**Background**

We run driving events at fairs and race tracks, and build and look after our own equipment. We need a formula car simulator on a six-axis motion base: a full-size open-wheel car that a visitor sits in and drives while it moves under them. It is a premium attraction, so looks and motion come before price. We need 12 a year.

**Goals**

- From the side it passes for a real car, 4.3 to 5.4 m long.
- It carries one driver of up to 90 kg. The distance from seat to pedals adjusts by at least 130 mm from the seat.
- Travel each way from the middle, one axis at a time: surge and sway 350 mm, heave 240 mm, roll and pitch 15°, yaw 25°.
- It moves at 300 mm/s and accelerates at 2.5 m/s² without being fixed to the floor.
- The picture spans at least 100° around the driver.
- The steering turns 120° each way, with 4 N·m peak feedback. The brake asks for at least 450 N at full travel.

**Constraints**

- Indoor use, eight hours a day, in a clear space of 6.5 × 5 × 3.5 m including all movement.
- Parked, it is at most 2.7 m high, and our staff can roll it over a flat floor.
- Visitors board from our mobile steps, whose platform reaches 1.5 m.
- Mass without driver: 625 kg.
- Supply: 400 V three-phase, five-pin 16 A socket, with up to 7 kW for motion. The same socket feeds everything else.
- Controls survive 1000 N on the brake pedal and 50 N·m on the steering.
- Driver, attendant and anyone at the electrical cabinet can each stop it. The car then comes to rest within 0.3 s.
- If the mains fail, nothing drops, and the attendant can bring the driver down within 40 s.

## Design

**What the brief asks of the machine**

The moving car, driver and leg rods come to about 510 kg. The hard cases are the ends of travel, a hard stop, a 1000 N stamp on the brake, and a visitor standing on one foot while climbing in.

**Moving a five-metre car on six axes**

1. *Six legs, not a stack.* Three upright actuators give only heave, roll and pitch. Slides and a turntable below them would add three more drives and a frame 700 mm longer than its carriage. Six equal legs give all six axes with one design made six times.

2. *Leg length.* Lower joints sit on a radius of 1109 mm, upper ones on 843 mm. At mid-height a leg spans 700 mm sideways and 1160 mm upward, so it is 1355 mm long. The brief's travels need 1156 to 1572 mm. The limit switches stand at 1120 and 1600 mm, which gives 400 mm of surge and sway, 275 mm of heave, 19° of roll and pitch and 28° of yaw.

3. *Leaning joint pads.* A mid-stroke leg leans 31°. On flat pads the joints would start with 31° of their 50° used. Pads tilted 30° leave about 6°.

4. *Motor beside the leg.* An in-line motor makes the leg at least 120 mm longer and lifts the parked tread from 1.30 to about 1.45 m, almost the steps' limit. A 25 mm wide toothed belt folds the motor back alongside.

**Force and speed in one leg**

5. *Drive.* A 1 kW servo (3.18 N·m, 9.54 peak) turns a 25 × 10 ball screw through 24 and 36 teeth. At 90% efficiency that is 2.7 kN continuous and 8.1 kN peak. Holding the car takes 510 × 9.81 / (6 × 0.856) = 0.97 kN a leg on average. The worst leg at 4 m/s² is estimated at 3.1 kN. Speed is 3000/60 × 24/36 × 10 = 333 mm/s.

6. *Holding.* A ball screw runs backwards under load, so each motor has a spring brake. A torn belt would still let the leg drop, so the brake must move from the motor to the screw, which may lengthen the leg, and must close as soon as a sensor on the screw shows that it no longer follows the motor. A preloaded pair of 7204 angular contact bearings takes thrust both ways.

7. *Stopping.* From 333 mm/s to rest in 0.2 s takes 33 mm. The buffers lie 40 mm beyond the switches, which leaves switch and drive 20 ms to react; that is to be measured.

8. *Barrel.* An extruded 6063 profile, 94 mm square, carries the sensor grooves and screw holes along its length. It is bored and honed to 80 mm for the piston's guide rings.

**Standing free and staying light**

9. *Base.* Three 100 × 50 × 3 steel tubes form a triangle with cut corners. Each corner carries a crank jack with a castor for moving, and a lug for an M16 anchor where the machine stays.

10. *Deck.* A 3 mm aluminium tread lies on a frame of 40 × 80 × 2 steel tube. A thick plate alone would be far heavier at 2650 × 1800 mm.

**A car body for twelve sets a year**

11. *Skins.* Hand-laid laminate gives one-piece shells but takes days per set. Formed 5 mm ABS needs only one-sided moulds. The price is seams, which are taped inside and filled, and less stiffness, so steel subframes carry the loads. The body splits along its middle so that each half leaves its mould.

12. *Closed shapes.* Nose and tyres are rotation-moulded PVC, since a formed sheet cannot close on itself. Most flat body parts are cut from ABS sheet; the floor and the front wing's main plane are 12 mm plywood.

**Hands, feet and eyes**

13. *Pedals.* Both pedals ride in one box on two rails, moved 150 mm by a self-locking 1500 N actuator, which holds the 1000 N stamp. At the pad's top, 241 mm above the actuator, that stamp puts 1000 × 241 / 92 × 0.8 = 2.1 kN on the worst carriage, rated 5.6 kN. The brake's 99 N/mm spring is pressed 16.8 mm and gives over 500 N at the pad's middle.

14. *Steering.* A 1 N·m gear motor (3 peak) drives through 20 and 30 teeth: 1.5 N·m, 4.5 peak. An 8 mm hardened pin ends the turn at 135° against screw heads at 36 mm radius. 50 N·m puts 1.4 kN on it and bends it at about 525 MPa, which hardened pin steel bears.

15. *Screens.* Three 32-inch screens, the outer ones turned 36°, stand in a curved hood on two posts. A steel mast on each post reaches the hood's top, so the hood's thin bottom plate takes little bending moment.

**Power, stops and cables**

16. The cabinet sits inside the base triangle, where the legs' cables are short. Each leg has three plugs of different sizes, so none fits another's socket. One conduit hangs from the deck to the cabinet's lid with slack for the travel along any one axis. It carries 230 V, so its length must be worked out for the worst combined pose too.

17. Three stop buttons act on one safety relay. All six drives ramp down in the same 0.2 s, so the deck stops along its path; torque and brake supply go off after 0.5 s. Without mains, a battery lowers the legs at 20 mm/s: 460 mm in 23 s.

**Bought parts**

Servos, drives, ball screws, cardan joints, bearings, belts, jacks, seat and harness, steering rim, screens, pedal rails and actuator, computer and switchgear.

**Making**

- Frames: sawn S235 tube and laser-cut plate, welded in jigs, then powder coated. Posts, step beam, bracket beams and base members get vent holes. The corner plates close the base members at both ends, and wash water behind a pinhole could burst them in the oven, so each has two 6 mm vents through top and bottom. Bolts through tubes get welded-in sleeves.
- Leg housings, flanges and pistons: 6061, turned or milled. Rods: C45 steel, turned, ground and hard-chromed.
- Skins: formed ABS, trimmed and painted. Wheel rims: spun aluminium.
- Covers and cabinet: laser-cut sheet, bent.
- Head rest, mirrors and intake: printed PA12.

**Assembly and service**

1. Weld and coat base and deck; fit jacks and cabinet.
2. Build each leg from its screw outward, add belt and motor, and bolt it to the base.
3. Lower the deck onto the six upper joints.
4. Bolt floor and rear subframe to the deck. On the bench, fit pedals and steering to the front subframe and close tub and nose around them; set this unit on the deck and close the rest of the body.
5. Add seat, suspension, wheels, wing, screens and, under the deck, the computer; test the stop circuit.

Belts are checked through a lid with the leg in place. A hatch ahead of the cockpit opens over pedals and steering belts.

**Check against the brief**

- Car length: met, 4.81 m.
- Driver of 90 kg: met on leg force; the tread under a visitor's one foot is still to be calculated. Pedal adjustment: met, 150 mm.
- Travels: met, values in 2; to be worked out again if the screw brakes lengthen the legs.
- Speed: met; heave is slowest, about 370 mm/s at the top.
- 2.5 m/s² unanchored: to be tested. Beyond 300 mm of surge or sway a corner is estimated to lift at 3.8 m/s², so the controller allows 3 there. The base stands on its coated steel tubes, without pads: against sliding it needs a floor friction of 510 × 2.5 / (801 × 9.81) = 0.16, and 0.26 at 4 m/s². If it slides, it must get rubber pads.
- Picture: met, about 120° from an eye some 185 mm ahead of the head rest.
- Steering angle and peak torque: met. Its continuous 1.5 N·m is light.
- Brake force: met at the pad's middle, where pedal force is taken. The spring pushes 58 mm from the pivot and the foot 180 mm, so it is 99 × 16.8 × 58 / 180 = 536 N; at the pad's top edge it is about 390 N. Control overloads: to be tested; 13 and 14 work out only the carriages, the actuator and the pin.
- Space: met one axis at a time, at 5.6 × 3.9 × 3.1 m. Combined poses are to be tested.
- Parked height: met, 2.40 m. Boarding: met, tread at 1.30 m.
- Rolling: met on load, as three 500 kg jacks carry 711 / 3 = 237 kg each on average; the push it takes is to be tried.
- Mass: missed. Base 155, legs 6 × 29.2, deck with car 377 and joint crosses 4 make about 711 kg, 14% over. No small change takes out 86 kg, so a question to the buyer: can your transport and floors bear it? If not, the frames must be redesigned lighter, even at a higher price.
- Supply: met, as the controller holds the legs to 5 kW. At 7 kW the six drives would draw 10.7 A a phase and the car 5.9 A on one of them, which makes 16.6 A against 16 A. At 5 kW it is 10.7 × 5 / 7 + 5.9 = 13.5 A. Heave at the controller's top speed of 400 mm/s and 4 m/s² takes 510 × 13.8 × 0.4 / 0.7 = 4.0 kW, if 70% of the power reaches the deck.
- Stop buttons: met for attendant and cabinet. The driver's, on the cowl, lies about 860 mm ahead of the seat's back, which many belted drivers can't reach. It must move back beside the steering rim. Stop time and lowering: to be tested; 0.2 s and 23 s by calculation.
- Nothing drops without mains: missed. The brakes hold the deck only through the belts, and a torn belt lets its leg drop; the screw brakes in 6 have to be worked out.
- Eight hours a day: to be tested for motor heat, the steering motor's above all; the life of bearings, joints and frame welds has yet to be worked out.
- Price: not costed.

Other weak spots: the filled body seams may show in time, and the rear wing on its single 10 mm blade is estimated to sway at about 10 Hz. Both stay open: seam samples must be flexed and aged, and the blade needs side stays if the wing visibly shakes.

The model below has neither the screw brakes with their sensors nor a conduit length worked out for combined poses, and its driver's stop button is still on the cowl. I won't release it before all three are settled and the buyer has answered on the mass.

design.py (build123d, millimetres) builds the pieces and their assembly, and ends with product, the parts list, where each made piece names the folder of its shop programs. Its other words: bodies: what moves as one, the first standing still; joins: how the copies of a body hold; joints: a tree, each at 0 in the pose drawn; stops: copies that meet at the end of a range; loops: pins that close a linkage; couples: gears, screws, belts and cables; springs: their two ends; cables: drawn only; order: each copy with the way it comes from, and how far; show: about six seconds of the product at work; carries: the load of its use; yearly: how many are made in a year; spec: the ratings, loads, sizes and flows of such a product; drives: what moves each axis; tools: tool points with their payload. Part 1 of 7:

FILE: design.py
"""Formula car simulator on a six-leg motion base."""
import cmath
import functools
import math
from bisect import bisect

from build123d import *


# ---- Hexapod: three base sides, each with two legs that meet under one deck bracket
SIDES = (-60, 60, 180)  # outward direction of each base side and deck bracket
LEGS = ((180, 1), (-60, -1), (-60, 1), (60, -1), (60, 1), (180, -1))  # side, and which end of it
FOOT_OUT, FOOT_ALONG, FOOT_UP = 675, 880, 200  # lower joint centres
HEAD_OUT, HEAD_ALONG = 820, 195  # upper joint centres, whose plane is the deck's z = 0
PAD_LEAN = 30
LEG_CLOSED, STROKE = 1080, 560  # joint to joint, and from buffer to buffer
POSE = (275, -80, 1325, -3.3, -7, 0.5)  # deck as it stands: x, y, z, roll, pitch, yaw
NEUTRAL_UP = 1360  # upper joints at mid stroke

# ---- Wide-angle cardan joint, 1310 propeller-shaft series
YOKE_REACH, YOKE_FLANGE, YOKE_FLANGE_T = 70, 96, 12
YOKE_PCD, YOKE_BOLT_ANGLE, YOKE_HOLE_D, YOKE_PILOT_D, YOKE_PILOT_H = 79.38, 50, 10.2, 60.32, 1.5  # SAE 1310 flange
YOKE_SEAT_D, YOKE_SEAT_H, PAD_SEAT_D, CARDAN_SWING = 60.36, 2, 60.5, 50
EAR_IN, EAR_OUT, EAR_R, EAR_ROOT = 27, 41, 20, 42
CUP_D, TRUNNION_D = 27, 17

# ---- Leg, measured along it from the lower joint; x points to the motor
CASE_X0, CASE_X1, CASE_W, CASE_R = -62, 226, 124, 6
COVER_T, COVER_LIP, CASE_H = 15, 1.5, 50
CASE_WALL, POCKET_R = 12, 9
CASE_Z = YOKE_REACH + COVER_T
CASE_TOP = CASE_Z + CASE_H
COVER_SCREWS = [(x, y * (CASE_W - CASE_WALL) / 2) for x in (-45, 45, 190) for y in (-1, 1)]
BELT_PITCH, BELT_W, SCREW_TEETH, MOTOR_TEETH, BELT_CENTRES = 5, 25, 36, 24, 162.2  # HTD 5M, 95 teeth
PULLEY_Z, PULLEY_H, BELT_TAKE_UP = 90, 30, 2
MOTOR_SQUARE, MOTOR_LENGTH, MOTOR_PILOT, MOTOR_PCD, MOTOR_SHAFT_D, MOTOR_FLANGE_T = 100, 185, 95, 115, 19, 12  # 1 kW servo, 100 frame
MOTOR_STACK, MOTOR_BRAKE, MOTOR_PLUGS, MOTOR_PLUG_END = 115, 40, (92, 132), 102
POWER_PLUG_D, ENCODER_PLUG_D, SENSOR_PLUG_D = 23, 17, 12  # M23, M17 and M12 circular connectors: none fits another's socket
JUNCTION, JUNCTION_X, JUNCTION_SCREWS, JUNCTION_PORT_Y = (24, 60, 20), 85, [(0, -22), (0, 22)], 8  # takes the leads of both limit switches
MOTOR_NM, MOTOR_PEAK_NM, MOTOR_RPM = 3.18, 9.54, 3000
MOTOR_PLATE, MOTOR_PLATE_GAP, MOTOR_PLATE_BRIDGE = (99, 12), 56, 24  # square and thickness; the belt runs in its gap
BELT_WINDOW, BELT_WINDOW_X, BELT_LID_LAP, BELT_LID_T = (116, 60), 138, 14, 2
BLOCK_D, BLOCK_H, BLOCK_PILOT_D, BLOCK_PILOT_H, BLOCK_SPIGOT_H = 120, 45, 64, 3, 4
THRUST_BORE, THRUST_D, THRUST_W, THRUST_SHOULDER_D = 20, 47, 14, 40  # bearing 7204 B
THRUST_Z, PILOT_RELIEF = CASE_TOP - BLOCK_PILOT_H, 0.3  # the pilot stops short, so that the case bears on the outer rings
SHIM_BORE, SHIM_T, THRUST_NIP = 37, 0.5, 0.03  # shims are picked to the measured seat, so that the case nips the outer rings by this much
BARREL_Z, BARREL_L, BARREL_SQUARE, BARREL_BORE, BARREL_PORTS = CASE_TOP + BLOCK_H, 720, 94, 80, 72  # ISO 15552 profile, bore 80
BARREL_LEAD_IN, SPIGOT_PLAY, RING_PLAY = 0.8, 0.04, 0.1  # the barrel is faced, bored straight and honed to H8
GROOVE_W, GROOVE_DEPTH, GROOVE_AT, BARREL_FITTINGS = 9, 6, 22, (65, 665)  # a breather under the piston, and one over it
MOUTH_Z, MOUTH_D, MOUTH_T, MOUTH_BOSS_D, MOUTH_BOSS_H, MOUTH_SPIGOT_H = BARREL_Z + BARREL_L, 130, 16, 74, 16, 30
BUSH_D, BUSH_L, WIPER_D, WIPER_H = 55, 40, 60, 7
BUFFER_D, BUFFER_BORE, BUFFER_H = 78, 58, 10
SCREW_D, SCREW_LEAD, SCREW_L, SCREW_END_D, SCREW_TIP_D = 25, 10, 700, 17, 17
SCREW_Z = THRUST_Z + 2 * THRUST_W
NUT_D, NUT_L, NUT_FLANGE_D, NUT_FLANGE_T, NUT_FLATS, NUT_PCD = 40, 85, 62, 12, 48, 51  # DIN 69051 ball nut
NUT_HOLES = [(NUT_PCD / 2 * math.cos(math.radians(a)), NUT_PCD / 2 * math.sin(math.radians(a))) for a in (0, 45, 135, 180, 225, 315)]
GUIDE_H = 14
PISTON_D, PISTON_SKIRT, PISTON_SKIRT_BORE, PISTON_THREAD_L = 79, 20, 65, 26
PISTON_L = MOUTH_Z - MOUTH_SPIGOT_H - BARREL_Z - BLOCK_SPIGOT_H - 2 * BUFFER_H - STROKE
PISTON_Z = BARREL_Z + BLOCK_SPIGOT_H + BUFFER_H - LEG_CLOSED  # from the upper joint
RING_BORE, RING_W, RING_AT, MAGNET_AT = 77, 10, (4, 78), 62
GREASE_GROOVE, GREASE_WAY_Z, GREASE_WAY_D, ROD_LOCK_Z = (36, 56), 48, 4, 96
OVERTRAVEL = 4 * SCREW_LEAD  # from each limit switch to its buffer; a quick stop from full speed takes 37
PARKED = OVERTRAVEL + 20  # above the lower buffer; the piston's grease groove then lies under the nipple
NIPPLE_Z = BLOCK_SPIGOT_H + BUFFER_H + PARKED + sum(GREASE_GROOVE) / 2
LIMIT_SWITCHES = [(side * GROOVE_AT, BLOCK_SPIGOT_H + BUFFER_H + MAGNET_AT + RING_W / 2 + z) for side, z in ((-1, OVERTRAVEL), (1, STROKE - OVERTRAVEL))]
ROD_D, ROD_BORE, ROD_THREAD, ROD_PITCH = 50, 42, 48, 1.5
HEAD_D, HEAD_T, HEAD_THREAD_L, KNOB_D, KNOB_OUT = 130, 26, 20, 40, 72
ROD_Z = PISTON_Z + PISTON_L - PISTON_THREAD_L
ROD_L = -YOKE_REACH - HEAD_T + HEAD_THREAD_L - ROD_Z
KNOB_TURNS = (90, 0, 0, 90, 180, 90)  # where each head's knob stands

# ---- Base
MEMBER = (100, 50, 3)  # tube: wide, high, wall
CORNER_OUT, CORNER_T, CORNER_W, CHEEK_T, CAP_T = 1240, 8, 240, 5, 10
PAD_T, PAD_UPHILL, BASE_PAD_DOWNHILL, DECK_PAD_DOWNHILL = 12, 75, 155, 60
PILOT_LEAD_IN = 1.5  # as the deck is lowered, each pilot slides this far up its seat
BEARER, BEARERS_X, BOX_FEET_Y = (40, 40, 4), (-20, 480), 380
FRAME_EARTH_AT = (BEARERS_X[1], 415)
ANCHOR_OUT, ANCHOR_W, ANCHOR_T, ANCHOR_HOLE_D = 1115, 70, 10, 18  # a lug in each corner takes an M16 floor anchor where the machine stays
JACK_OUT, JACK_D, JACK_BOLTS, JACK_FLANGE_T, JACK_TOP, JACK_CRANK, JACK_WHEEL_D = 1330, 48, 76, 10, 325, 110, 60
CRANK_TURNS = (-55, 125, 100)

# ---- Deck
DECK_TOP, TREAD_T, BEAM = 200, 3, (40, 80, 2)
DECK_REAR, DECK_KINK, DECK_FRONT, DECK_HALF, DECK_TAPER = -1330, 350, 1320, 900, 30
DECK_NOSE_HALF = DECK_HALF - (DECK_FRONT - DECK_KINK) * math.tan(math.radians(DECK_TAPER))
BEAM_UNDER = DECK_TOP - TREAD_T - BEAM[1]
CROSS_BEAMS_X, POST_BEAM_X = (-HEAD_OUT, -100, 200), 980
STEP_BEAM, STEP_BEAM_X = (30, 30, 2), 590  # under the tread where the driver steps in
BRACKET_TOP_T, BRACKET_L, TREAD_SEAM_X = 6, 480, -112
TRIM = (12, 20, 2)  # aluminium angle over the edge of the tread: wide, high, wall
FLOOR_BOLT_Y, RAIL_Y, STRUT_Y, POST_Y, POST_BOLT_PITCH, CABLE_WAY_D = 620, 50, 45, 400, 90, 24
TRAY_HALF, TRAY_DEPTH, TRAY_T, TRAY_SCREW_Y = 220, 115, 1.5, 180
SLEEVE, SMALL_SLEEVE, SLEEVE_PLAY = (20, 4), (10, 1.5), 0.2  # tubes, welded in and dressed flush where a bolt would crush a beam
GROMMETS = {"Small grommet": 12, "Grommet": CABLE_WAY_D, "Large grommet": 50}  # the holes that they sit in
CONDUIT_AT, DECK_EARTH_AT, COMPUTER_WAY_AT, COMPUTER_H = (-270, -120), (-270, 120), (20, 150), 92
TREAD_WINDOWS, TREAD_WINDOW_HALF = ((-1270, -860), (-780, -340)), 700  # under the car's floor
CAR_SUPPLY, CAR_SUPPLY_X, TRAY_EARTH_AT, CLIP_R, CLIP_SCREW_OUT = (31, 232, 81), -95, (-30, 200), 10.5, 20
MODULE, FUSE_BLOCK_AT, COCKPIT_RELAY_AT = (64, 36, 45), (-80, 185), (30, 185)
CONDUIT_SAG = ((-75, -180, 945), (-200, -145, 770), (-260, -110, 560), (-80, -85, 432), (180, -70, 432), (330, -60, 565))


# ---- Car: x forward, z up from the tread plate. A row is x, then the corners (y, z) that its section rounds off
SKIN_T, SKIN_RUN_OUT, GLUE_LINE = 5, 48, 0.08
LAP_W, LAP_T, LAP_UNDER = 60, 2, SKIN_T + 2 * GLUE_LINE  # each seam is trimmed to fit and filled, over a lap of glass tape inside
POD_ROWS = ((-1965, 95, -10, 100, 60, 104, 130, 104, 205, 94, 255, 76, 276, 56, 288, 38, 296, 20, 301, -10, 305),
            (-1590, 148, -10, 158, 70, 180, 160, 195, 250, 178, 300, 130, 322, 90, 336, 55, 346, 25, 352, -10, 356),
            (-1490, 168, -10, 180, 70, 212, 160, 262, 262, 232, 320, 158, 340, 104, 355, 60, 368, 28, 376, -10, 380),
            (-1390, 192, -10, 208, 70, 285, 165, 400, 280, 350, 358, 200, 372, 124, 386, 65, 402, 30, 412, -10, 416),
            (-1250, 230, -10, 250, 70, 360, 170, 450, 295, 400, 388, 220, 404, 140, 420, 70, 448, 30, 463, -10, 468),
            (-960, 330, -10, 370, 70, 490, 180, 550, 340, 510, 456, 270, 474, 180, 530, 90, 630, 40, 675, -10, 682),
            (-640, 450, -10, 500, 70, 610, 190, 665, 400, 620, 530, 330, 550, 230, 620, 110, 820, 70, 940, -10, 952),
            (-290, 510, -10, 560, 70, 670, 200, 715, 440, 680, 592, 370, 612, 270, 665, 120, 770, 115, 985, -10, 998),
            (-100, 470, -10, 520, 70, 640, 215, 715, 440, 685, 588, 370, 606, 275, 635, 125, 700, 112, 960, -10, 980),
            (90, 390, -10, 430, 70, 560, 240, 710, 425, 680, 560, 370, 578, 275, 588, 130, 625, 110, 930, -10, 960))
TUB_ROWS = ((60, -10, 14, 120, 22, 275, 40, 335, 150, 342, 330, 338, 500, 310, 558, 250, 568, 222, 605, 120, 680, -10, 700),
            (300, -10, 52, 110, 60, 245, 76, 300, 170, 308, 330, 305, 500, 290, 556, 245, 566, 218, 603, 115, 675, -10, 695),
            (480, -10, 86, 100, 92, 220, 106, 268, 180, 276, 335, 272, 495, 256, 550, 205, 564, 160, 590, 85, 635, -10, 650),
            (660, -10, 99, 90, 104, 200, 115, 244, 175, 250, 340, 246, 492, 230, 546, 175, 561, 115, 570, 55, 577, -10, 581),
            (900, -10, 102, 80, 106, 184, 116, 220, 165, 226, 340, 222, 490, 206, 543, 152, 558, 100, 567, 50, 573, -10, 577),
            (1230, -10, 104, 75, 108, 176, 116, 204, 155, 208, 340, 204, 485, 190, 538, 138, 553, 90, 561, 45, 566, -10, 570),
            (1765, -10, 114, 65, 118, 140, 126, 164, 165, 168, 330, 164, 455, 150, 503, 110, 516, 72, 523, 36, 527, -10, 531))
NOSE_ROWS = ((1753, 0, 120, 65, 120, 138, 120, 163, 165, 167, 330, 162, 458, 146, 508, 70, 526, 0, 528),
             (1980, 0, 138, 60, 138, 125, 138, 146, 175, 149, 300, 145, 410, 128, 456, 60, 472, 0, 474),
             (2260, 0, 138, 52, 138, 106, 138, 124, 168, 126, 250, 122, 322, 106, 358, 50, 370, 0, 372),
             (2440, 0, 138, 42, 138, 86, 138, 101, 162, 103, 210, 99, 256, 84, 281, 40, 290, 0, 291),
             (2520, 0, 156, 28, 156, 54, 156, 66, 170, 68, 192, 65, 212, 53, 226, 26, 230, 0, 231))
TAIL_X, HOOP_X, POD_X, NOSE_X, PANEL_T, BULKHEAD_T = -1950, -335, 72, 1750, 6, 3
TUB_X = POD_X + PANEL_T
COCKPIT_HALF, COCKPIT_RIM, SPINE_T, FLOOR_T, NOSE_T, NOSE_EDGE_R, NOSE_UNDER = 276, 588, 10, 12, 4, 6.5, NOSE_ROWS[2][2]
COCKPIT_FRONT, COCKPIT_TAPER, COCKPIT_R, COAMING_BEND = 612, 9, 110, 14  # the opening narrows from the side pods to the cowl; 540 clear at the shoulders
COAMING_TOP, COAMING_SHOULDER, COAMING_KNEE_X = 665, 632, -170  # it stands high beside the head
COAMING_T, COAMING_UNDER, COAMING_ARCH = 6, 500, 552  # it is deepest where the driver leans on it, and arches over the dash
HEAD_REST, HEAD_REST_Z, HEAD_REST_T = (114, 320, 55), 650, 3
COWL_STOP_AT, STOP_COLLAR_D, STOP_GASKET_D, STOP_GASKET_T = (668, 145), 44, 30, 1.5
FIN = ((-1780, 328), (-1590, 358), (-1490, 382), (-1425, 406), (-1436, 455, 6), (-1158, 650), (-742, 950, 120), (-482, 984), (HOOP_X, 998))
INTAKE, INTAKE_L = ((812, 84, 30), (905, 104, 60), (994, 58, 45)), 30  # height, half width, radius
POD_INLET = ((385, 370, 35), (600, 370, 60), (664, 440, 50), (648, 516, 35), (385, 540, 30))
CAMERA_X, MIRROR_AT, STALK_D, STALK_L = -428, (745, 150), 12, 94
HATCH_X, HATCH_HALF, HATCH_LAP, HATCH_T, HATCH_R, HATCH_SCREW_Y, INSERT_D = (850, 1250), 158, (25, 14), 3, 20, 100, 5  # over pedals, actuator and belts
HATCH_SEAL_T, HATCH_WASHER_T = 2, 1  # foam tape takes up the scatter of the two formed skins
FLOOR_HALF, FLOOR_STEP_X, TONGUE_HALF = 790, -1420, 330
VANE_Y, VANE_REAR, VANE_TOP, VANE_TENON = 755, -120, 675, (-60, 40)

# ---- Wings: trailing edge (x, z), incidence and chord of each element
WING_T, END_PLATE_T, REAR_WING_HALF, FRONT_WING_HALF, FENCE_Y = 3, 6, 420, 815, 255
MAIN_PLANE, REAR_FLAP, BEAM_WING = (-2010, 768, 7, 340), (-2198, 838, 36, 205), (-2160, 440, 10, 205)
FRONT_FLAPS = ((2135, 150, 12, 205), (1950, 238, 26, 205))
REAR_END_PLATE = ((-2213, 853, 8), (-2092, 850, 8), (-2038, 788, 18), (-2002, 790, 14), (-2004, 876, 8), (-1618, 870, 45), (-1633, 490, 30), (-1900, 420, 80), (-2010, 270, 30), (-2200, 270, 20))
FRONT_PLANE = ((2600, 0), (2592, 250, 300), (2475, 865, 40), (1915, 865, 20), (1915, 770, 20), (2130, 720, 60), (2130, 230, 40), (2230, 0))
FRONT_PLANE_Z, FRONT_PLATE_X, FRONT_PLATE_TOP, PYLON_Y, PYLON_X, PYLON_T = 70, (1920, 2370), 255, 45, (2240, 2430), 12
FRONT_PLATE_RAKE, PLATE_LIP = 12, (18, 172)  # a lip stands out along the trailing edge

# ---- Wheels and suspension: axle (x, z), tyre width, hub spacer, and x of the two cross tubes
REAR_AXLE, FRONT_AXLE = (-1777, 164, 380, 20, (-1880, -1560)), (1492, 274, 320, 95, (1230, 1660))
TYRE_D, TYRE_SHOULDER, TYRE_T, TRACK_HALF, HUB_Y = 630, 58, 3, 930, 760
WHEEL_D, WHEEL_LIP_D, WHEEL_DEPTH, WHEEL_T, SPOKES, SPOKE_T, DISC_T, HUB_D = 308, 372, 160, 2, 10, 12, 2, 75
BEAD_STEP, BEAD_STEP_Z = 8, (122, 130)  # the barrel widens to its bead seat
TYRE_GAP, TYRE_BAND = BEAD_STEP + 3, (15, 115)  # a foam band on the rim takes up the scatter of the moulded bore
UPRIGHT, WISHBONE_T, WISHBONE_W, PUSH_ROD_T, PUSH_ROD_DROP = (40, 184, 40), 10, 36, 8, 55
CROSS_TUBE, PICKUP_Y, TUBE_WAY_D = (20, 20, 2), 250, 32

# ---- Subframes inside the body
RAIL, RAIL_X, KEEL_RAIL, KEEL_X = (30, 30, 2), (-1920, -60), (50, 20, 3), 500  # keel and foot plate begin under the seat, so that no foot stands on the skin
STRUT_D, STRUT_THREAD_L, STRUT_PAD_T, STRUT_WAY_D = 30, 25, 10, 35
STRUT_FOOT_X, STRUT_FOOT_HALF, STRUT_FOOT_T = (-55, 20), 80, 6
PACKER_W, PACKER_L, PACKERS_X = 130, 150, (680, 1070)  # they bond the tub's floor to the keel
HOOPS_X, HOOP_HALF, FOOT_PLATE_T, FOOT_PLATE_HALF, GUARD_T = (685, 775), 180, 4, 158, 1.5
SADDLE, SADDLE_SCREW_Y, NUT_PLATE, SPAR_PLATE_L = (60, 160, 5), 60, (20, 60, 6), 300
NOSE_LUG, NOSE_SCREW_X, NOSE_SCREWS_Z, NOSE_SLOT = (24, 8), 1790, (235, 415), (15, 38, 5)  # the nose slides over four lugs, and is screwed to them from outside
BULKHEAD_WINDOW = (-85, 85, 190, 335, 30)  # from and to across the car, from and to upward, corner radius
NOSE_RIB_T, NOSE_RIB_H, NOSE_WAY_Z, NOSE_WAY_D = 12, 45, 325, 240  # the ribs that the front wing is bolted to go in by this way
SERVICE_WINDOW, LAMP_SCREW_Y, LAMP_LEAD_AT, LAMP_FLOOR = (170, 480), 25, (20, 162), 4
SEAT_POSTS_Y, SEAT_POST_L, SEAT_MOUNT, SEAT_MOUNT_END = (248, 170), 85, (50, 6), 17  # a pair of posts stands on each of two cross beams
STRAP_W, STRAP_T, STRAP_Y, STRAP_SLOT_Z, LAP_BELT_X = 75, 2, 85, 590, (38, 84)
SEAT_BOLTS = [(x, side * y) for x, y in zip(CROSS_BEAMS_X[1:], SEAT_POSTS_Y) for side in (-1, 1)]
SEAT_BACK, SEAT_HALF, SEAT_T, SEAT_WALL = ((-208, 630), (-169, 420, 200), (-40, 76, 110), (120, 76, 150), (400, 195)), 225, 24, 20  # hip to ankle is 750 to 900 over the pedals' reach
DRIVER_AT = (65, 0, 330)
SUBWOOFER_AT, SUBWOOFER_H, SOCKETS_AT, REAR_SPEAKERS, LAMP_Z = (-620, 220), 240, (-520, -200), ((-75, 745), (75, 745)), 200

# ---- Screens, in a frame that leans back with the posts
POST, POST_LEAN, POST_PLATE_T, POST_WAY_BELOW, HOOD_WAY = (40, 60, 2), 6, 8, 85, (53, 372)
MAST_W, MAST_TIP_W, MAST_T, MAST_Y, MAST_LAP = 30, 16, 10, 412, 55  # a blade on each post stands inside the hood, up to its top
HOOD_Z, HOOD_H, HOOD_APEX, HOOD_R, HOOD_ANGLE, HOOD_RETURN, HOOD_T, HOOD_PLATE_T = 600, 456, 140, 1230, 55, 80, 2, 3
SCREEN_W, SCREEN_H, SCREEN_DEPTH, SCREEN_X, SCREEN_TURN, VESA = 730, 424, 55, 30, 36, (200, 100)  # 32 inch; VESA 200 x 100

# ---- Steering unit, about its shaft; x = 0 is the near upright
COLUMN_AT, COLUMN_UP, STEER_BASE, STEER_BASE_T, UPRIGHT_T, FAR_UPRIGHT_X = (640, 505), 55, (-10, 230, 105), 8, 15, 170
COLUMN_D, JOURNAL_D, COLUMN_ENDS, COLUMN_BEARING = 25, 20, (-130, 222), (20, 42, 12)  # bearing 6004
COLUMN_GROOVE_W, PULLEY_DIMPLE, MOTOR_FLAT, PIN_PRESS = 1.3, 2, 0.5, 0.02
RIM_HUB_D, RIM_HUB_L, RIM_FLANGE_D, RIM_FLANGE_T = 40, 30, 82, 8
RIM_PCD, RIM_PILOT_D, RIM_PILOT_H = 70, 50, 2
COVER_STUDS_X, COVER_STUD_Z, STEER_COVER_T = (40, 160), 28, 1.2
STEER_LOCK, COLLAR_D, COLLAR_X, LOCK_PIN, LOCK_STOP_R, LOCK_STOP_HEAD = 135, 34, (13, 29), (8, 60), 36, 13  # a pin meets two screw heads
STEER_TEETH, STEER_CENTRES, STEER_BELT_X, STEER_MOTOR_DROP = (30, 20), 79.6, 203, 15
IDLER, IDLER_Y, IDLER_Z, IDLER_SCREW_Z, IDLER_SLOT, IDLER_BLOCK_T, IDLER_SHIM_T = (10, 30, 9), -40, -25, 22, 4, 12, 1.5  # bearing 6200; it slides so far each way
ENCODER_BELT, ENCODER_BELT_X, ENCODER_PCD = (3, (40, 20), 66.8), 156, 36  # pitch, teeth, centres
STEER_BOARD, STEER_BOARD_AT, STANDOFF_H = (100, 90), (87, 15), 8
STEER_PORTS = {"supply": (-26, 35), "reach": (-5, 37), "pedals": (11, 37), "encoder": (29, 37), "motor": (-16, -35), "rim": (-30, 12)}
STEER_CABLE_WAY, RIM_LEAD_AT, PORT_H = (90, 89), (50, -30), 9
DASH_HALF, DASH_T, DASH_SPEAKERS, DASH_ROCKER = 205, 3, ((-165, -28), (165, -28)), (-150, 22)

# ---- Pedal unit, from the rear edge of its box's underside
PEDALS_AT, PEDAL_BOX, PEDAL_BOX_T, PEDAL_REACH, PEDAL_ANGLE = (1039, 192), (300, 105, 95), 2, 150, 15
PIVOT, PEDAL_AXLE_D, LEVER_T, LEVER_Y, TOE_UP, SPRING_X = (95, 24), 16, 10, 51.5, 40, 55
PEDAL_BUSH_D, PEDAL_SPACER_D, PEDAL_WALL_T, HEEL_UNDER, TOE_STOP_X, SENSOR_H = 18, 22, 5, -3, 106, 36
MAGNET_ON_LEVER, SENSOR_GAP, SENSOR_L = (-24, 4), 3, 26  # the magnet sweeps past its sensor at a constant gap
PEDAL_PAD, PAD_FACE_X, PAD_Z, PAD_SHIFT, PAD_SCREWS_Z = (86, 140, 3), -35, 110, 15, (25, 115)
THROTTLE_PAD_W, LEAD_CLIP_AT, LEAD_CLIP_R, LEAD_CLIP_OUT = 66, (275, 35), 3, 9
SPRING_D, SPRING_WIRE, SPRING_COILS, SPRING_FREE = 24, 2.8, 12, 90  # throttle: 47 to 76 N at the pad
BRAKE_SPRING_D, BRAKE_SPRING_BORE, SPRING_BRIDGE = 32, 16, (40, 10)  # brake: ISO 10243 die spring, 60 to 540 N at the pad
PEDAL_SOCKET_AT, SOCKET_D = (250, 0), 16
GUIDE_Z, GUIDE_SCREWS, CARRIAGE_X, CARRIAGE_PITCH, GUIDE_FOOT_Y, GUIDE_FOOT_PITCH = 52, range(30, 271, 40), 76, 92, 135, 100
ACTUATOR_Z, ACTUATOR_CLOSED, LUG, ACTUATOR_POST_W, TAPPED_SLEEVE_D = 33, 255, (50, 55, 5), 30, 12

# ---- Control box, from the middle of its underside
BOX_AT, BOX_HALF_X, BOX_HALF_Y, BOX_H, BOX_T, LID_BEVEL, LOCK_Z, MOUNT_H = 230, 325, 500, 345, 1.2, (60, 30), 35, 20
CHASSIS_HALF, CHASSIS_T, CHASSIS_FLANGE, CHASSIS_BEND, PILLAR_H = (290, 420), 3, 30, 4, 35
CHASSIS_RAIL, CHASSIS_RAIL_L, CHASSIS_RAIL_Y, CHASSIS_RAIL_SCREWS_X = (20, 20, 2), 560, 135, (240, 268)
DRIVE_X, DRIVE_PITCH, DRIVE_H, LEG_DRIVES, DIN_RAIL_AT, DIN_RAIL_L = -130, 110, 160, (1, 0, 2, 3, 5, 4), (150, 125), 500
# A drive's plugs: motor and brake; encoder; mains and DC link; bus and 24 V; safe torque off, quick stop and brake supply; limit switches
DRIVE_PLUGS = ((-75, -35, -14), (-70, -45, 16), (-20, 20, -14), (45, 75, 16), (26, 42, -14), (-34, -18, 16))
DIN_SIZES = {"Earth terminals": (48, 74, 52), "Car breaker": (36, 84, 76), "Power supply": (60, 124, 125), "Safety relay": (45, 100, 120), "Contactor": (45, 78, 90), "Main breaker": (54, 84, 76),
             "Rescue converter": (40, 124, 114), "Link diode": (24, 90, 100)}
DIN_ROW = (("Earth terminals", -102), ("Car breaker", -58), ("Power supply", -7), ("Safety relay", 50), ("Contactor", 98), ("Contactor", 145), ("Main breaker", 197), ("Rescue converter", -158), ("Link diode", -200))
FILTER_AT, RESISTOR_AT, MOTION_BOARD_AT, MOTION_BOARD = (30, 300), (30, -250), (170, -210), (90, 100)
BATTERY_AT, BATTERY = (30, 60), (80, 125)
MOTION_PORTS = {"supply": (-22, 41), "safety": (20, 41), "host": (20, -41), "bus": (-20, -41)}
FAN_AT, ISOLATOR_AT, BOX_STOP_AT, MAINS_AT, LID_GLAND_AT = (-150, 190), (150, 230), (40, 250), (240, 70), (260, -60)
MOTOR_GLANDS = ((-1, -315), (-1, -415), (1, -150), (1, 100), (-1, 380), (-1, 280))  # for each leg: which wall, and where along it
GLAND_Z, GLAND_PITCH, EARTH_AT, MAINS_PLUG_AT = 70, 50, (240, 300), (330, 2150)
SENSOR_GLAND_Z, TYPE_PLATE, TYPE_PLATE_AT = 105, (150, 100, 1), (238, 243)
PENDANT_GLAND_AT, GATE_SOCKET_AT = (70, 70), (0, 70)
PENDANT_AT, PENDANT, PENDANT_STOP_X = (60, 2250), (200, 80, 60), 58  # mains plug and pendant lie beyond the 2 m that the car sweeps to each side
TUB_EARTH_AT, DOOR_EARTH_AT, LID_EARTH_AT = (180, 455), (100, 120), (122, -20)

# ================================================================ Features and stock shapes
UP, DOWN = (Align.CENTER, Align.CENTER, Align.MIN), (Align.CENTER, Align.CENTER, Align.MAX)
PITCH = {3: 0.5, 4: 0.7, 5: 0.8, 6: 1, 8: 1.25, 10: 1.5, 12: 1.75, 16: 2, 20: 2.5}
CLEAR = {3: 3.4, 4: 4.5, 5: 5.5, 6: 6.6, 8: 9, 10: 11, 12: 13.5}
CORE = {3: 2.5, 4: 3.3, 5: 4.2, 6: 5, 8: 6.8, 10: 8.5, 12: 10.2, 16: 14, 20: 17.5}
SHEET_PILOT, SHEET_CLEAR = 3.8, 5.5  # for tapping screws 4.8
BELT_BACK = 0.23  # from a toothed belt's pitch line to its back, in pitches
EDGE_BREAK = 0.3  # on the cut edges of sheet that a hand meets
TOOTHED_WASHER_T = 0.7  # DIN 6798 A, M6, drawn flat
FLIP = Rot(180, 0, 0)


def sin(degrees):
    return math.sin(math.radians(degrees))


def cos(degrees):
    return math.cos(math.radians(degrees))


def tan(degrees):
    return math.tan(math.radians(degrees))


def square(a, b=None):
    """The corners of a hole pattern, a by b."""
    return [(x * a / 2, y * (b or a) / 2) for x in (-1, 1) for y in (-1, 1)]


def mirrored(half):
    """A whole outline from the half of it that has y above zero."""
    return [*half, *((x, -y, *r) for x, y, *r in reversed(half) if y)]


def facing(at, way):
    """A place whose z axis points this way."""
    return Location(Plane(Vector(at), z_dir=Vector(way)))


def outline(corners):
    """A face through corners (x, y) or (x, y, radius)."""
    with BuildSketch(mode=Mode.PRIVATE) as shape:
        turn = sum(a[0] * b[1] - a[1] * b[0] for a, b in zip(corners, [*corners[1:], corners[0]]))
        Polygon(*(c[:2] for c in (corners if turn > 0 else corners[::-1])), align=None)
        for x, y, *radius in corners:
            if radius:
                fillet(shape.vertices().sort_by_distance((x, y, 0))[0], radius[0])
    return shape.sketch


def turned(profile):
    """Revolves corners (radius, z) about z."""
    revolve(Plane.XZ * outline(profile), Axis.Z)


def plate(corners, thickness, z=0):
    extrude(Pos(0, 0, z) * outline(corners), thickness, dir=(0, 0, 1))


def slab(x0, x1, y0, y1, z0, z1, mode=Mode.ADD):
    with Locations(((x0 + x1) / 2, (y0 + y1) / 2, (z0 + z1) / 2)):
        Box(x1 - x0, y1 - y0, z1 - z0, mode=mode)


def across(shape, y0, y1, mode=Mode.ADD):
    """Extrudes a side view (x, z) along y."""
    extrude(Plane.XZ.offset(-y0) * shape, y1 - y0, dir=(0, 1, 0), mode=mode)


def lengthwise(shape, x0, x1, mode=Mode.ADD):
    """Extrudes an end view (y, z) along x."""
    extrude(Plane.YZ.offset(x0) * shape, x1 - x0, dir=(1, 0, 0), mode=mode)


def window(corners):
    extrude(Pos(0, 0, -50) * outline(corners), 100, dir=(0, 0, 1), mode=Mode.SUBTRACT)


def oblong(x0, x1, y0, y1, *radius):
    return [(x, y, *radius) for x, y in ((x0, y0), (x1, y0), (x1, y1), (x0, y1))]


def pins(places, d, height):
    with Locations(*places):
        Cylinder(d / 2, height, align=UP)


def holes(places, d, depth=None):
    """Holes down from each place, or right through."""
    with Locations(*places):
        if depth:
            Cylinder(d / 2, depth, align=DOWN, mode=Mode.SUBTRACT)
        else:
            Cylinder(d / 2, 400, mode=Mode.SUBTRACT)


def tapped(places, d, depth):
    """Blind threads, drilled three pitches deeper."""
    holes(places, d, depth)
    holes(places, CORE[d], depth + 3 * PITCH[d])


def tube(section, length, start=0, end=0, drilled=(), upright=False):
    """Rectangular tube along x from 0, mitred in plan (or in side view, if upright); drilled: (x, diameter) through top and bottom."""
    w, h, wall = section
    with BuildPart() as part:
        with BuildSketch(Plane.YZ.offset(-100)):
            RectangleRounded(w, h, 1.5 * wall)
            RectangleRounded(w - 2 * wall, h - 2 * wall, 0.5 * wall, mode=Mode.SUBTRACT)
        extrude(amount=length + 200)
        for x, angle, keep in ((0, start, Keep.TOP), (length, end, Keep.BOTTOM)):
            split(bisect_by=Plane((x, 0, 0), z_dir=(1, 0, -tan(angle)) if upright else (1, -tan(angle), 0)), keep=keep)
        for x, d in drilled:
            holes([(x, 0, 0)], d)
    return part.part


def folded(path, t, radius):
    """The section of sheet that is bent along corners (u, v) or (u, v, inside radius); it lies to the left of them."""
    points = [complex(*p[:2]) for p in path]
    ways = [(b - a) / abs(b - a) for a, b in zip(points, points[1:])]
    near, far = [path[0]], [points[0] + 1j * t * ways[0]]
    radii = [()]
    for corner, p, a, b in zip(path[1:], points[1:], ways, ways[1:]):
        left, inside = (b / a).imag > 0, (*corner, radius)[2]
        near.append((p.real, p.imag, inside + t * left))
        far.append(p + 2j * t * (a + b) / abs(a + b) ** 2)
        radii.append((inside + t * (not left),))
    far.append(points[-1] + 1j * t * ways[-1])
    return outline([*near, path[-1], *reversed([(p.real, p.imag, *r) for p, r in zip(far, [*radii, ()])])])


def break_edges(part, t, where=lambda face: True):
    """Breaks the outline and the windows of a piece of sheet, on both of its faces."""
    through = lambda edge: edge.geom_type == GeomType.LINE and abs(edge.length - t) < 0.01
    cut = [face for face in part.faces() if 2 * face.area < t * face.outer_wire().length and any(map(through, face.edges())) and where(face)]
    chamfer([edge for face in cut for edge in face.edges() if not through(edge) and not edge.is_closed], EDGE_BREAK)


def thread(male, d, start, end, pitch=None):
    return {"male": male, "d": d, "pitch": pitch or PITCH[d], "from": list(start), "to": list(end)}


# ================================================================ Standard parts
def hexagon(across_flats, z, height, mode=Mode.ADD):
    with BuildSketch(Plane.XY.offset(z), mode=Mode.PRIVATE) as shape:
        RegularPolygon(across_flats / 2, 6, major_radius=False)
    extrude(shape.sketch, height, mode=mode)


@functools.cache
def make_cap_screw(d, length):
    head, key = {3: (5.5, 2.5), 4: (7, 3), 5: (8.5, 4), 6: (10, 5), 8: (13, 6), 10: (16, 8), 12: (18, 10)}[d]  # ISO 4762
    with BuildPart() as part:
        turned([(0, -length), (d / 2, -length), (d / 2, 0), (head / 2, 0), (head / 2, d), (0, d)])
        hexagon(key, 0.45 * d, d, Mode.SUBTRACT)
    return part.part


@functools.cache
def make_hex_bolt(d, length):
    flats, height = {6: (10, 4), 8: (13, 5.3), 10: (16, 6.4), 12: (18, 7.5)}[d]  # ISO 4017
    with BuildPart() as part:
        hexagon(flats, 0, height)
        Cylinder(d / 2, length, align=DOWN)
    return part.part


@functools.cache
def make_nut(d, locking=False):
    flats, height = {3: (5.5, 2.4), 4: (7, 3.2), 5: (8, 4.7), 6: (10, 5.2), 8: (13, 6.8), 10: (16, 8.4), 12: (18, 10.8), 20: (30, 18)}[d]  # ISO 4032
    with BuildPart() as part:
        hexagon(flats, 0, height)
        if locking:  # ISO 7040, with its nylon ring
            turned([(0, height), (0.47 * flats, height), (0.4 * flats, height + max(0.3 * d, 1.8)), (0, height + max(0.3 * d, 1.8))])
        Hole(d / 2)
    return part.part


@functools.cache
def make_set_screw(d, length):
    with BuildPart() as part:  # ISO 4026
        Cylinder(d / 2, length, align=DOWN)
        hexagon(d / 2, -0.4 * d, d, Mode.SUBTRACT)
    return part.part


def make_button_screw(d, length):
    head, key = {4: (7.6, 2.5), 6: (10.5, 4), 8: (14, 5)}[d]  # ISO 7380
    with BuildPart() as part:
        turned([(0, -length), (d / 2, -length), (d / 2, 0), (head / 2, 0), (head / 2, 0.08 * d), (0.455 * head, 0.22 * d), (0.2 * head + 0.3, 0.55 * d), (0, 0.55 * d)])
        hexagon(key, 0.2 * d, d, Mode.SUBTRACT)
    return part.part


def make_insert():
    with BuildPart() as part:  # heat-set, M4 x 4
        turned([(2, -4), (INSERT_D / 2, -4), (INSERT_D / 2, 0), (2, 0)])
    return part.part


def make_wing_nut():
    with BuildPart() as part:  # DIN 315, M5
        turned([(0, 0), (5, 0), (4, 6.5), (0, 6.5)])
        for side in (-1, 1):
            across(outline([(side * x, z, *r) for x, z, *r in ((3.5, 2.3), (4.6, 2.3), (9.5, 6, 4), (13, 11.7, 1.5), (8.5, 13.2, 3), (3.5, 6.5))]), -1, 1)
        Hole(2.5)
    return part.part


@functools.cache
def make_tapping_screw(length, d=4.8):
    with BuildPart() as part:
        turned([(0, -length), (0.5, -length), (d / 2, 0.8 * d - length), (d / 2, 0), (0.95 * d, 0), (0.95 * d, 0.48 * d), (0.63 * d, 0.83 * d), (0, 0.83 * d)])
    return part.part


def make_stud(d, length):
    with BuildPart() as part:
        Cylinder(d / 2, length, align=DOWN)
    return part.part


def make_magnet():
    with BuildPart() as part:
        Cylinder(3, 3, align=UP)
    return part.part


def ring(bore, d, height):
    with BuildPart() as part:
        Cylinder(d / 2, height, align=UP)
        Hole(bore / 2)
    return part.part


def sleeve(size, length):
    return ring(size[0] - 2 * size[1], size[0], length)


def grommet(d, t):
    """For a hole of d in a wall of t; its wide flange lies under z = 0."""
    r = d / 2
    with BuildPart() as part:
        turned([(r - 2, -2.5), (r + 2.5, -2.5), (r + 2.5, 0), (r, 0), (r, t), (r + 0.8, t), (r - 1, t + 2), (r - 2, t + 2)])
    return part.part


def make_circlip():
    with BuildPart() as part:  # DIN 471, 17 x 1
        Cylinder(10.4, 1, align=UP)
        Hole(8.1)
        slab(-1.6, 1.6, -12, 0, 0, 1, Mode.SUBTRACT)
    return part.part


# ---- Circlip DIN 471, 20 x 1.2
EXTERNAL_CIRCLIP_T = 1.2  # ring thickness
EXTERNAL_CIRCLIP_LUG = 4  # height of the lugs, across the ring
EXTERNAL_CIRCLIP_B = 2.6  # ring's width opposite the gap
EXTERNAL_CIRCLIP_HOLE = 2  # plier holes
EXTERNAL_CIRCLIP_WIDE = 4  # width of a lug, along the ring
EXTERNAL_CIRCLIP_GROOVE = 19  # groove diameter
EXTERNAL_CIRCLIP_GAP = 3.6  # gap between the lugs, fitted


def make_external_circlip_ring():
    inner = EXTERNAL_CIRCLIP_GROOVE / 2  # it sits on the groove's floor
    across = EXTERNAL_CIRCLIP_GAP / 2 + EXTERNAL_CIRCLIP_WIDE / 2  # from the middle to a plier hole
    with BuildPart() as ring:
        with BuildSketch() as flat:
            with Locations((0, 0.2 * EXTERNAL_CIRCLIP_B)):
                Circle(inner + 0.8 * EXTERNAL_CIRCLIP_B)  # off centre: the ring thins towards its lugs
            with Locations((-across, -0.6 * inner), (across, -0.6 * inner)):
                Rectangle(EXTERNAL_CIRCLIP_WIDE, inner + EXTERNAL_CIRCLIP_LUG, align=(Align.CENTER, Align.MAX))
            Circle(inner + EXTERNAL_CIRCLIP_LUG, mode=Mode.INTERSECT)
            Circle(inner, mode=Mode.SUBTRACT)
            Rectangle(EXTERNAL_CIRCLIP_GAP, inner + 2 * EXTERNAL_CIRCLIP_LUG, align=(Align.CENTER, Align.MAX), mode=Mode.SUBTRACT)
            fillet(flat.vertices(), 0.15 * EXTERNAL_CIRCLIP_B)
            down = math.sqrt((inner + EXTERNAL_CIRCLIP_LUG - EXTERNAL_CIRCLIP_HOLE) ** 2 - across**2)
            with Locations((-across, -down), (across, -down)):
                Circle(EXTERNAL_CIRCLIP_HOLE / 2, mode=Mode.SUBTRACT)  # for the pliers
        extrude(amount=EXTERNAL_CIRCLIP_T)
    return ring.part


def make_pin(d, length):
    with BuildPart() as part:
        Cylinder(d / 2, length, align=UP)
        chamfer(part.edges().filter_by(GeomType.CIRCLE), 0.6)
    return part.part


def p_clip(r, out, hole):
    """Hangs under z = 0, round a line along x; its screw stands so far out."""
    with BuildPart() as part:
        slab(-6, 6, 0, out + 7, -2, 0)
        with Locations(Pos(0, 0, -r) * Rot(0, 90, 0)):
            Cylinder(r, 12)
            Cylinder(r - 1, 12, mode=Mode.SUBTRACT)
        holes([(0, out)], hole)
    return part.part


def belt_runs(pitch, teeth, centres, idler=None):
    """Clockwise round a pulley at the origin, an idler (x + iy, diameter) on the belt's back, and a pulley at x = centres.
    For each straight run: its outward normal and length, then the centre, pitch radius and wrapped length of the wheel that it meets."""
    r1, r2 = (n * pitch / math.tau for n in teeth)
    wheels = [(0, r1), *([(idler[0], -idler[1] / 2 - BELT_BACK * pitch)] if idler else []), (centres, r2), (0, r1)]
    runs = []
    for (a, ra), (b, rb) in zip(wheels, wheels[1:]):
        length = math.sqrt(abs(b - a) ** 2 - (ra - rb) ** 2)
        runs.append(((b - a) / complex(ra - rb, -length), length, b, rb))
    return [(normal, length, at, r, math.copysign(1, r) * cmath.phase(normal / onward[0]) % math.tau * abs(r)) for (normal, length, at, r), onward in zip(runs, [*runs[1:], runs[0]])]


def belt_phases(*belt):
    """How far each pulley is turned for its grooves to take the belt's teeth."""
    *before, (normal, length, _, r, _), _ = runs = belt_runs(*belt)
    along = length + sum(run[1] + run[4] for run in before)
    return math.degrees(cmath.phase(runs[0][0])), math.degrees(cmath.phase(normal) + along / r)


def toothed_belt(width, pitch, *wheels):
    """HTD belt, with its teeth inward."""
    runs = belt_runs(pitch, *wheels)
    whole = sum(run[1] + run[4] for run in runs)

    def point(s, out):
        s %= whole
        for normal, length, at, r, wrap in runs:
            if s <= length + wrap + 1e-6:
                p = at + (r + out + 1j * max(length - s, 0)) * normal * cmath.exp(-1j * max(s - length, 0) / r)
                return p.real, p.imag
            s -= length + wrap

    back, tooth, start = BELT_BACK * pitch, ((-0.28, -0.11), (-0.14, -0.48), (0.14, -0.48), (0.28, -0.11)), 0
    with BuildPart() as part:
        with BuildSketch(Plane.XY.offset(-width / 2)):
            with BuildLine():
                for _, length, _, _, wrap in runs:
                    Line(point(start, back), point(start + length, back))
                    ThreePointArc(*(point(start + length + k * wrap / 2, back) for k in range(3)))
                    start += length + wrap
            make_face()
            Polygon(*[point((k + u) * pitch, v * pitch) for k in range(round(whole / pitch)) for u, v in tooth][::-1], align=None, mode=Mode.SUBTRACT)
        extrude(amount=width, dir=(0, 0, 1))
    return part.part


def toothed_pulley(pitch, teeth, height, bore, key=0, hub=None):
    """Flanged HTD pulley on z = 0; key: the keyway's width; hub: (diameter, length, set screw) above it."""
    r, flange = teeth * pitch / math.tau - 0.115 * pitch, 0.3 * pitch
    groove = ((-0.33, 0), (-0.22, -0.43), (0.22, -0.43), (0.33, 0))
    with BuildPart() as part:
        plate([((r + v * pitch) * cos((k + u) * 360 / teeth), (r + v * pitch) * sin((k + u) * 360 / teeth)) for k in range(teeth) for u, v in groove], height - 2 * flange, flange)
        pins([(0, 0, 0), (0, 0, height - flange)], 2 * r + pitch, flange)
        if hub:
            pins([(0, 0, height)], hub[0], hub[1])
            holes([facing((0, hub[0] / 2, height + hub[1] / 2), (0, 1, 0))], hub[2], hub[0] / 2)
        Hole(bore / 2)
        if key:
            slab(0, bore / 2 + 0.46 * key, -key / 2, key / 2, -1, 2 * height, Mode.SUBTRACT)
    return part.part


def inner_ring(bore, d, width):
    """A ball bearing's inner ring, with the band of its balls."""
    land, track = bore / 2 + 0.16 * (d - bore), d / 2 - 0.11 * (d - bore) - 0.02
    with BuildPart() as part:
        turned([(bore / 2, 0), (land, 0), (land, 0.25 * width), (track, 0.4 * width), (track, 0.6 * width), (land, 0.75 * width), (land, width), (bore / 2, width)])
    return part.part


def outer_ring(bore, d, width):
    """With a seal on each side, whose lip runs on the inner ring."""
    land, track, lip = d / 2 - 0.16 * (d - bore), d / 2 - 0.11 * (d - bore), bore / 2 + 0.16 * (d - bore) + 0.05
    half = [(d / 2, 0), (land, 0), (land, 0.5), (lip, 0.5), (lip, 1.5), (land, 1.5), (land, 0.35 * width), (track, 0.4 * width)]
    with BuildPart() as part:
        turned([*half, *((r, width - z) for r, z in reversed(half))])
    return part.part


# ================================================================ Cardan joint, about the middle of its cross
YOKE_BOLTS = square(YOKE_PCD * cos(YOKE_BOLT_ANGLE), YOKE_PCD * sin(YOKE_BOLT_ANGLE))


def make_yoke():
    """The flange lies toward -z and the ears along x."""
    seat = YOKE_FLANGE_T - YOKE_REACH
    with BuildPart() as part:
        with BuildSketch(Plane.YZ):
            with BuildLine():
                Polyline((-EAR_R, 0), (-EAR_R + 2, -26), (-EAR_ROOT / 2, seat), (EAR_ROOT / 2, seat), (EAR_R - 2, -26), (EAR_R, 0))
                ThreePointArc((EAR_R, 0), (0, EAR_R), (-EAR_R, 0))
            make_face()
        extrude(amount=EAR_OUT, both=True)
        fillet([e for x in (0, -1) for e in part.faces().sort_by(Axis.X)[x].edges() if e.center().Z > seat + 1], 4)
        extrude(Plane.XZ * outline([(-EAR_IN, 30), (-EAR_IN, seat + 7, 22), (EAR_IN, seat + 7, 22), (EAR_IN, 30)]), EAR_ROOT, both=True, mode=Mode.SUBTRACT)
        with BuildSketch(Plane.XY.offset(-YOKE_REACH)):
            RectangleRounded(YOKE_FLANGE, YOKE_FLANGE, 13)
            with Locations(*YOKE_BOLTS):
                Circle(YOKE_HOLE_D / 2, mode=Mode.SUBTRACT)
        extrude(amount=YOKE_FLANGE_T)
        pins([Pos(0, 0, -YOKE_REACH) * FLIP], YOKE_PILOT_D, YOKE_PILOT_H)
        chamfer(part.faces().sort_by(Axis.Z)[0].edges(), 0.5)
        holes([Rot(0, 90, 0)], CUP_D)
        for side in (-1, 1):  # circlip grooves
            holes([facing((side * (EAR_OUT - 1.5), 0, 0), (side, 0, 0))], CUP_D + 2.5, 1.5)
    return part.part


def make_needle_cups():
    """A yoke's two cups, each with its circlip."""
    r, clip, end = CUP_D / 2, CUP_D / 2 + 1.2, EAR_OUT - 3
    with BuildPart() as part:
        revolve(outline([(24, TRUNNION_D / 2), (24, r), (end, r), (end, clip), (end + 1.5, clip), (end + 1.5, 10), (end, 10), (end, 0), (end - 3, 0), (end - 3, TRUNNION_D / 2)]), Axis.X)
        mirror(about=Plane.YZ)
    return part.part


def make_cross():
    with BuildPart() as part:
        Sphere(18)
        for turn in ((0, 90, 0), (90, 0, 0)):
            Cylinder(11, 47, rotation=turn)
        for turn in ((0, 90, 0), (90, 0, 0)):
            Cylinder(TRUNNION_D / 2 - 0.02, 2 * (EAR_OUT - 6.02), rotation=turn)
    return part.part


# ================================================================ Leg
MOTOR_SCREWS, TENSION_SCREW = square(MOTOR_PCD * cos(45)), facing((CASE_X1, 0, CASE_H - CASE_WALL - MOTOR_PLATE[1] / 2), (1, 0, 0))
BELT_LID_SCREWS = [(BELT_WINDOW_X + x, y) for x, y in square(BELT_WINDOW[0] + BELT_LID_LAP, BELT_WINDOW[1] + BELT_LID_LAP)]


def case_outline(inset, radius):
    return [(x, y * (CASE_W / 2 - inset), radius) for x, y in ((CASE_X0 + inset, -1), (CASE_X1 - inset, -1), (CASE_X1 - inset, 1), (CASE_X0 + inset, 1))]

def make_belt_case():
    """Open below; the bearing block and the motor stand on top."""
    with BuildPart() as part:
        plate(case_outline(0, CASE_R), CASE_H)
        extrude(outline(case_outline(CASE_WALL, POCKET_R)), CASE_H - CASE_WALL, dir=(0, 0, 1), mode=Mode.SUBTRACT)
        with BuildSketch(Plane.XY.offset(CASE_H)):
            Circle(THRUST_SHOULDER_D / 2)
            with Locations((BELT_CENTRES - BELT_TAKE_UP / 2, 0)):  # the motor slides to tighten the belt
                SlotCenterToCenter(2 * BELT_TAKE_UP, MOTOR_PILOT + 0.2)
                with Locations(*MOTOR_SCREWS):
                    SlotCenterToCenter(2 * BELT_TAKE_UP, CLEAR[8])
        extrude(amount=-CASE_WALL, mode=Mode.SUBTRACT)
        holes([(0, 0, CASE_H)], BLOCK_PILOT_D, BLOCK_PILOT_H)
        chamfer([e for e in part.edges().filter_by(GeomType.CIRCLE).group_by(Axis.Z)[-1] if abs(e.radius - BLOCK_PILOT_D / 2) < 0.01], 0.5)
        holes([(x, y, CASE_H) for x, y in square(BARREL_PORTS)], CLEAR[8], CASE_WALL)
        tapped([Pos(x, y) * FLIP for x, y in COVER_SCREWS], 6, 18)
        holes([TENSION_SCREW], CLEAR[6], CASE_WALL)
        holes([(JUNCTION_X + x, y, CASE_H) for x, y in JUNCTION_SCREWS], 4, CASE_WALL)
    return part.part


def belt_window(lap=0):
    length, width = BELT_WINDOW[0] / 2 + lap, BELT_WINDOW[1] / 2 + lap
    return oblong(BELT_WINDOW_X - length, BELT_WINDOW_X + length, -width, width, POCKET_R)


def make_case_cover():
    """Closes the case, and leads the leg's force into the lower joint. The belt is checked through its window, with the leg in place."""
    with BuildPart() as part:
        plate(case_outline(0, CASE_R), COVER_T)
        plate(case_outline(CASE_WALL + 0.1, POCKET_R), COVER_LIP, COVER_T)  # locates the case
        holes([FLIP], YOKE_SEAT_D, YOKE_SEAT_H)  # SAE 1310 pilot
        chamfer(part.faces().sort_by(Axis.Z)[0].inner_wires().edges(), 0.3)
        window(belt_window())
        holes(YOKE_BOLTS, 10)
        holes(COVER_SCREWS, CLEAR[6])
        tapped([Pos(x, y) * FLIP for x, y in BELT_LID_SCREWS], 4, 10)
    return part.part


def make_belt_lid():
    with BuildPart() as part:
        plate(belt_window(BELT_LID_LAP), BELT_LID_T)
        holes(BELT_LID_SCREWS, CLEAR[4])
    return part.part


def make_motor_plate():
    """Lies inside the case and takes the motor's four screws; the tension screw draws it toward the case's end."""
    half, t = MOTOR_PLATE[0] / 2, MOTOR_PLATE[1]
    with BuildPart() as part:
        plate(mirrored([(half, half, POCKET_R), (-half, half, 4), (-half, MOTOR_PLATE_GAP / 2, 4), (half - MOTOR_PLATE_BRIDGE, MOTOR_PLATE_GAP / 2, 20)]), t)
        holes(MOTOR_SCREWS, 8)
        tapped([facing((half, 0, t / 2), (1, 0, 0))], 6, 18)
    return part.part


def make_bearing_block():
    r, pilot, spigot, top = BLOCK_D / 2, BLOCK_PILOT_D / 2 - 0.03, (BARREL_BORE - SPIGOT_PLAY) / 2, BLOCK_H + BLOCK_SPIGOT_H
    seat, shoulder, depth = THRUST_D / 2, THRUST_SHOULDER_D / 2, 2 * THRUST_W + SHIM_T - THRUST_NIP - BLOCK_PILOT_H
    low = PILOT_RELIEF - BLOCK_PILOT_H
    with BuildPart() as part:
        turned([(seat + 0.5, low), (pilot - 0.5, low), (pilot, low + 0.5), (pilot, 0), (r - 0.5, 0), (r, 0.5), (r, BLOCK_H - 2), (r - 2, BLOCK_H),
                (spigot, BLOCK_H), (spigot, top - 0.8), (spigot - 0.8, top), (shoulder, top), (shoulder, depth), (seat, depth), (seat, low + 0.5)])
        holes(square(BARREL_PORTS), CLEAR[8])
    return part.part


def barrel_section(bore=BARREL_BORE):
    with BuildSketch() as shape:
        RectangleRounded(BARREL_SQUARE, BARREL_SQUARE, (BARREL_SQUARE - BARREL_PORTS) / 2)
        Circle(bore / 2, mode=Mode.SUBTRACT)
        with PolarLocations(BARREL_SQUARE / 2, 4):
            with Locations((0, -GROOVE_AT), (0, GROOVE_AT)):
                RectangleRounded(2 * GROOVE_DEPTH, GROOVE_W, 1, mode=Mode.SUBTRACT)
        with Locations(*square(BARREL_PORTS)):
            Circle(CORE[8] / 2, mode=Mode.SUBTRACT)
    return shape.sketch


def make_barrel():
    section = barrel_section()
    with BuildPart() as part:
        extrude(section, BARREL_L)
        chamfer([e for e in part.edges().filter_by(GeomType.CIRCLE) if abs(e.radius - BARREL_BORE / 2) < 0.01], BARREL_LEAD_IN)
        holes([place for x, y in square(BARREL_PORTS) for place in (Pos(x, y) * FLIP, Pos(x, y, BARREL_L))], 8, 25)
        holes([facing((0, BARREL_SQUARE / 2, z), (0, 1, 0)) for z in BARREL_FITTINGS], 10, 12)
        holes([facing((0, -BARREL_SQUARE / 2, NIPPLE_Z), (0, -1, 0))], 6, 12)
    return part.part


def make_mouth_flange():
    r, boss, spigot, top = MOUTH_D / 2, MOUTH_BOSS_D / 2, (BARREL_BORE - SPIGOT_PLAY) / 2, MOUTH_T + MOUTH_BOSS_H
    bush, lip, wiper, low = BUSH_D / 2, ROD_D / 2 + 0.5, WIPER_D / 2, -MOUTH_SPIGOT_H
    with BuildPart() as part:
        turned([(bush + 1, low), (spigot - 1, low), (spigot, low + 1), (spigot, 0), (r - 1, 0), (r, 1), (r, MOUTH_T - 1), (r - 1, MOUTH_T), (boss, MOUTH_T), (boss, top - 3), (boss - 3, top),
                (wiper + 0.5, top), (wiper, top - 0.5), (wiper, top - WIPER_H), (lip, top - WIPER_H), (lip, low + BUSH_L), (bush, low + BUSH_L), (bush, low + 1)])
        holes(square(BARREL_PORTS), CLEAR[8])
    return part.part


PISTON_GROOVES = sorted([GREASE_GROOVE, *((z, z + RING_W) for z in (*RING_AT, MAGNET_AT))])


def make_piston():
    """Grease goes from its groove through the wall, and up beside the nut to the screw."""
    r, groove, skirt, nut, tap = PISTON_D / 2, RING_BORE / 2, PISTON_SKIRT_BORE / 2, NUT_D / 2 + 0.02, ROD_THREAD / 2
    floor, relief, seat = PISTON_L - PISTON_THREAD_L, ROD_BORE / 2, GREASE_WAY_Z - GREASE_WAY_D
    grooves = [corner for low, high in PISTON_GROOVES for corner in ((r, low), (groove, low), (groove, high), (r, high))]
    with BuildPart() as part:
        turned([(skirt + 0.5, 0), (r - 1, 0), (r, 1), *grooves, (r, PISTON_L - 1), (r - 1, PISTON_L), (tap + 0.5, PISTON_L), (tap, PISTON_L - 0.5), (tap, floor + 4), (tap + 0.3, floor + 4),
                (tap + 0.3, floor), (relief, floor), (relief, seat), (nut, seat), (nut, PISTON_SKIRT + 0.5), (nut + 0.5, PISTON_SKIRT), (skirt, PISTON_SKIRT), (skirt, 0.5)])
        tapped([Pos(x, y, PISTON_SKIRT) * FLIP for x, y in NUT_HOLES], 6, 16)
        holes([facing((0, r, GREASE_WAY_Z), (0, 1, 0))], GREASE_WAY_D, r - nut + 2)
        holes([facing((0, r, ROD_LOCK_Z), (0, 1, 0))], 6, r - tap + 2)  # its set screw locks the rod against the nut's torque
    return part.part


def make_rod():
    r, tap, relief, bore = ROD_D / 2, ROD_THREAD / 2, ROD_THREAD / 2 - 1.1, ROD_BORE / 2
    end = lambda length: [(relief, 0), (tap, 1.1), (tap, length - 3), (relief, length - 3), (relief, length + 1), (r - 0.5, length + 1), (r, length + 3)]
    with BuildPart() as part:
        turned([(bore, 0), *end(PISTON_THREAD_L), *((x, ROD_L - z) for x, z in reversed(end(HEAD_THREAD_L))), (bore, ROD_L)])
    return part.part


def make_rod_head():
    r, tap, seat, floor = HEAD_D / 2, ROD_THREAD / 2, YOKE_SEAT_D / 2, HEAD_T - YOKE_SEAT_H
    with BuildPart() as part:
        turned([(tap + 0.5, 0), (r - 3, 0), (r, 3), (r, HEAD_T - 2), (r - 2, HEAD_T), (seat + 0.3, HEAD_T), (seat, HEAD_T - 0.3), (seat, floor), (15, floor),  # SAE 1310 pilot
                (15, HEAD_THREAD_L), (tap + 0.3, HEAD_THREAD_L), (tap + 0.3, HEAD_THREAD_L - 4), (tap, HEAD_THREAD_L - 4), (tap, 0.5)])
        holes(YOKE_BOLTS, 10)
        holes([Rot(0, 0, turn) * facing((r, 0, HEAD_THREAD_L / 2), (1, 0, 0)) for turn in (0, 90)], 10, r - tap + 2)  # the knob's stud locks the rod, in either hole
    return part.part


def make_tip_guide():
    r, bore = ROD_BORE / 2 - 0.25, SCREW_TIP_D / 2 + 0.03
    with BuildPart() as part:
        turned([(bore + 0.5, 0), (r - 1, 0), (r, 1), (r, GUIDE_H - 1), (r - 1, GUIDE_H), (bore, GUIDE_H), (bore, 0.5)])
        with PolarLocations(15, 4):  # air passes here
            Hole(2)
    return part.part
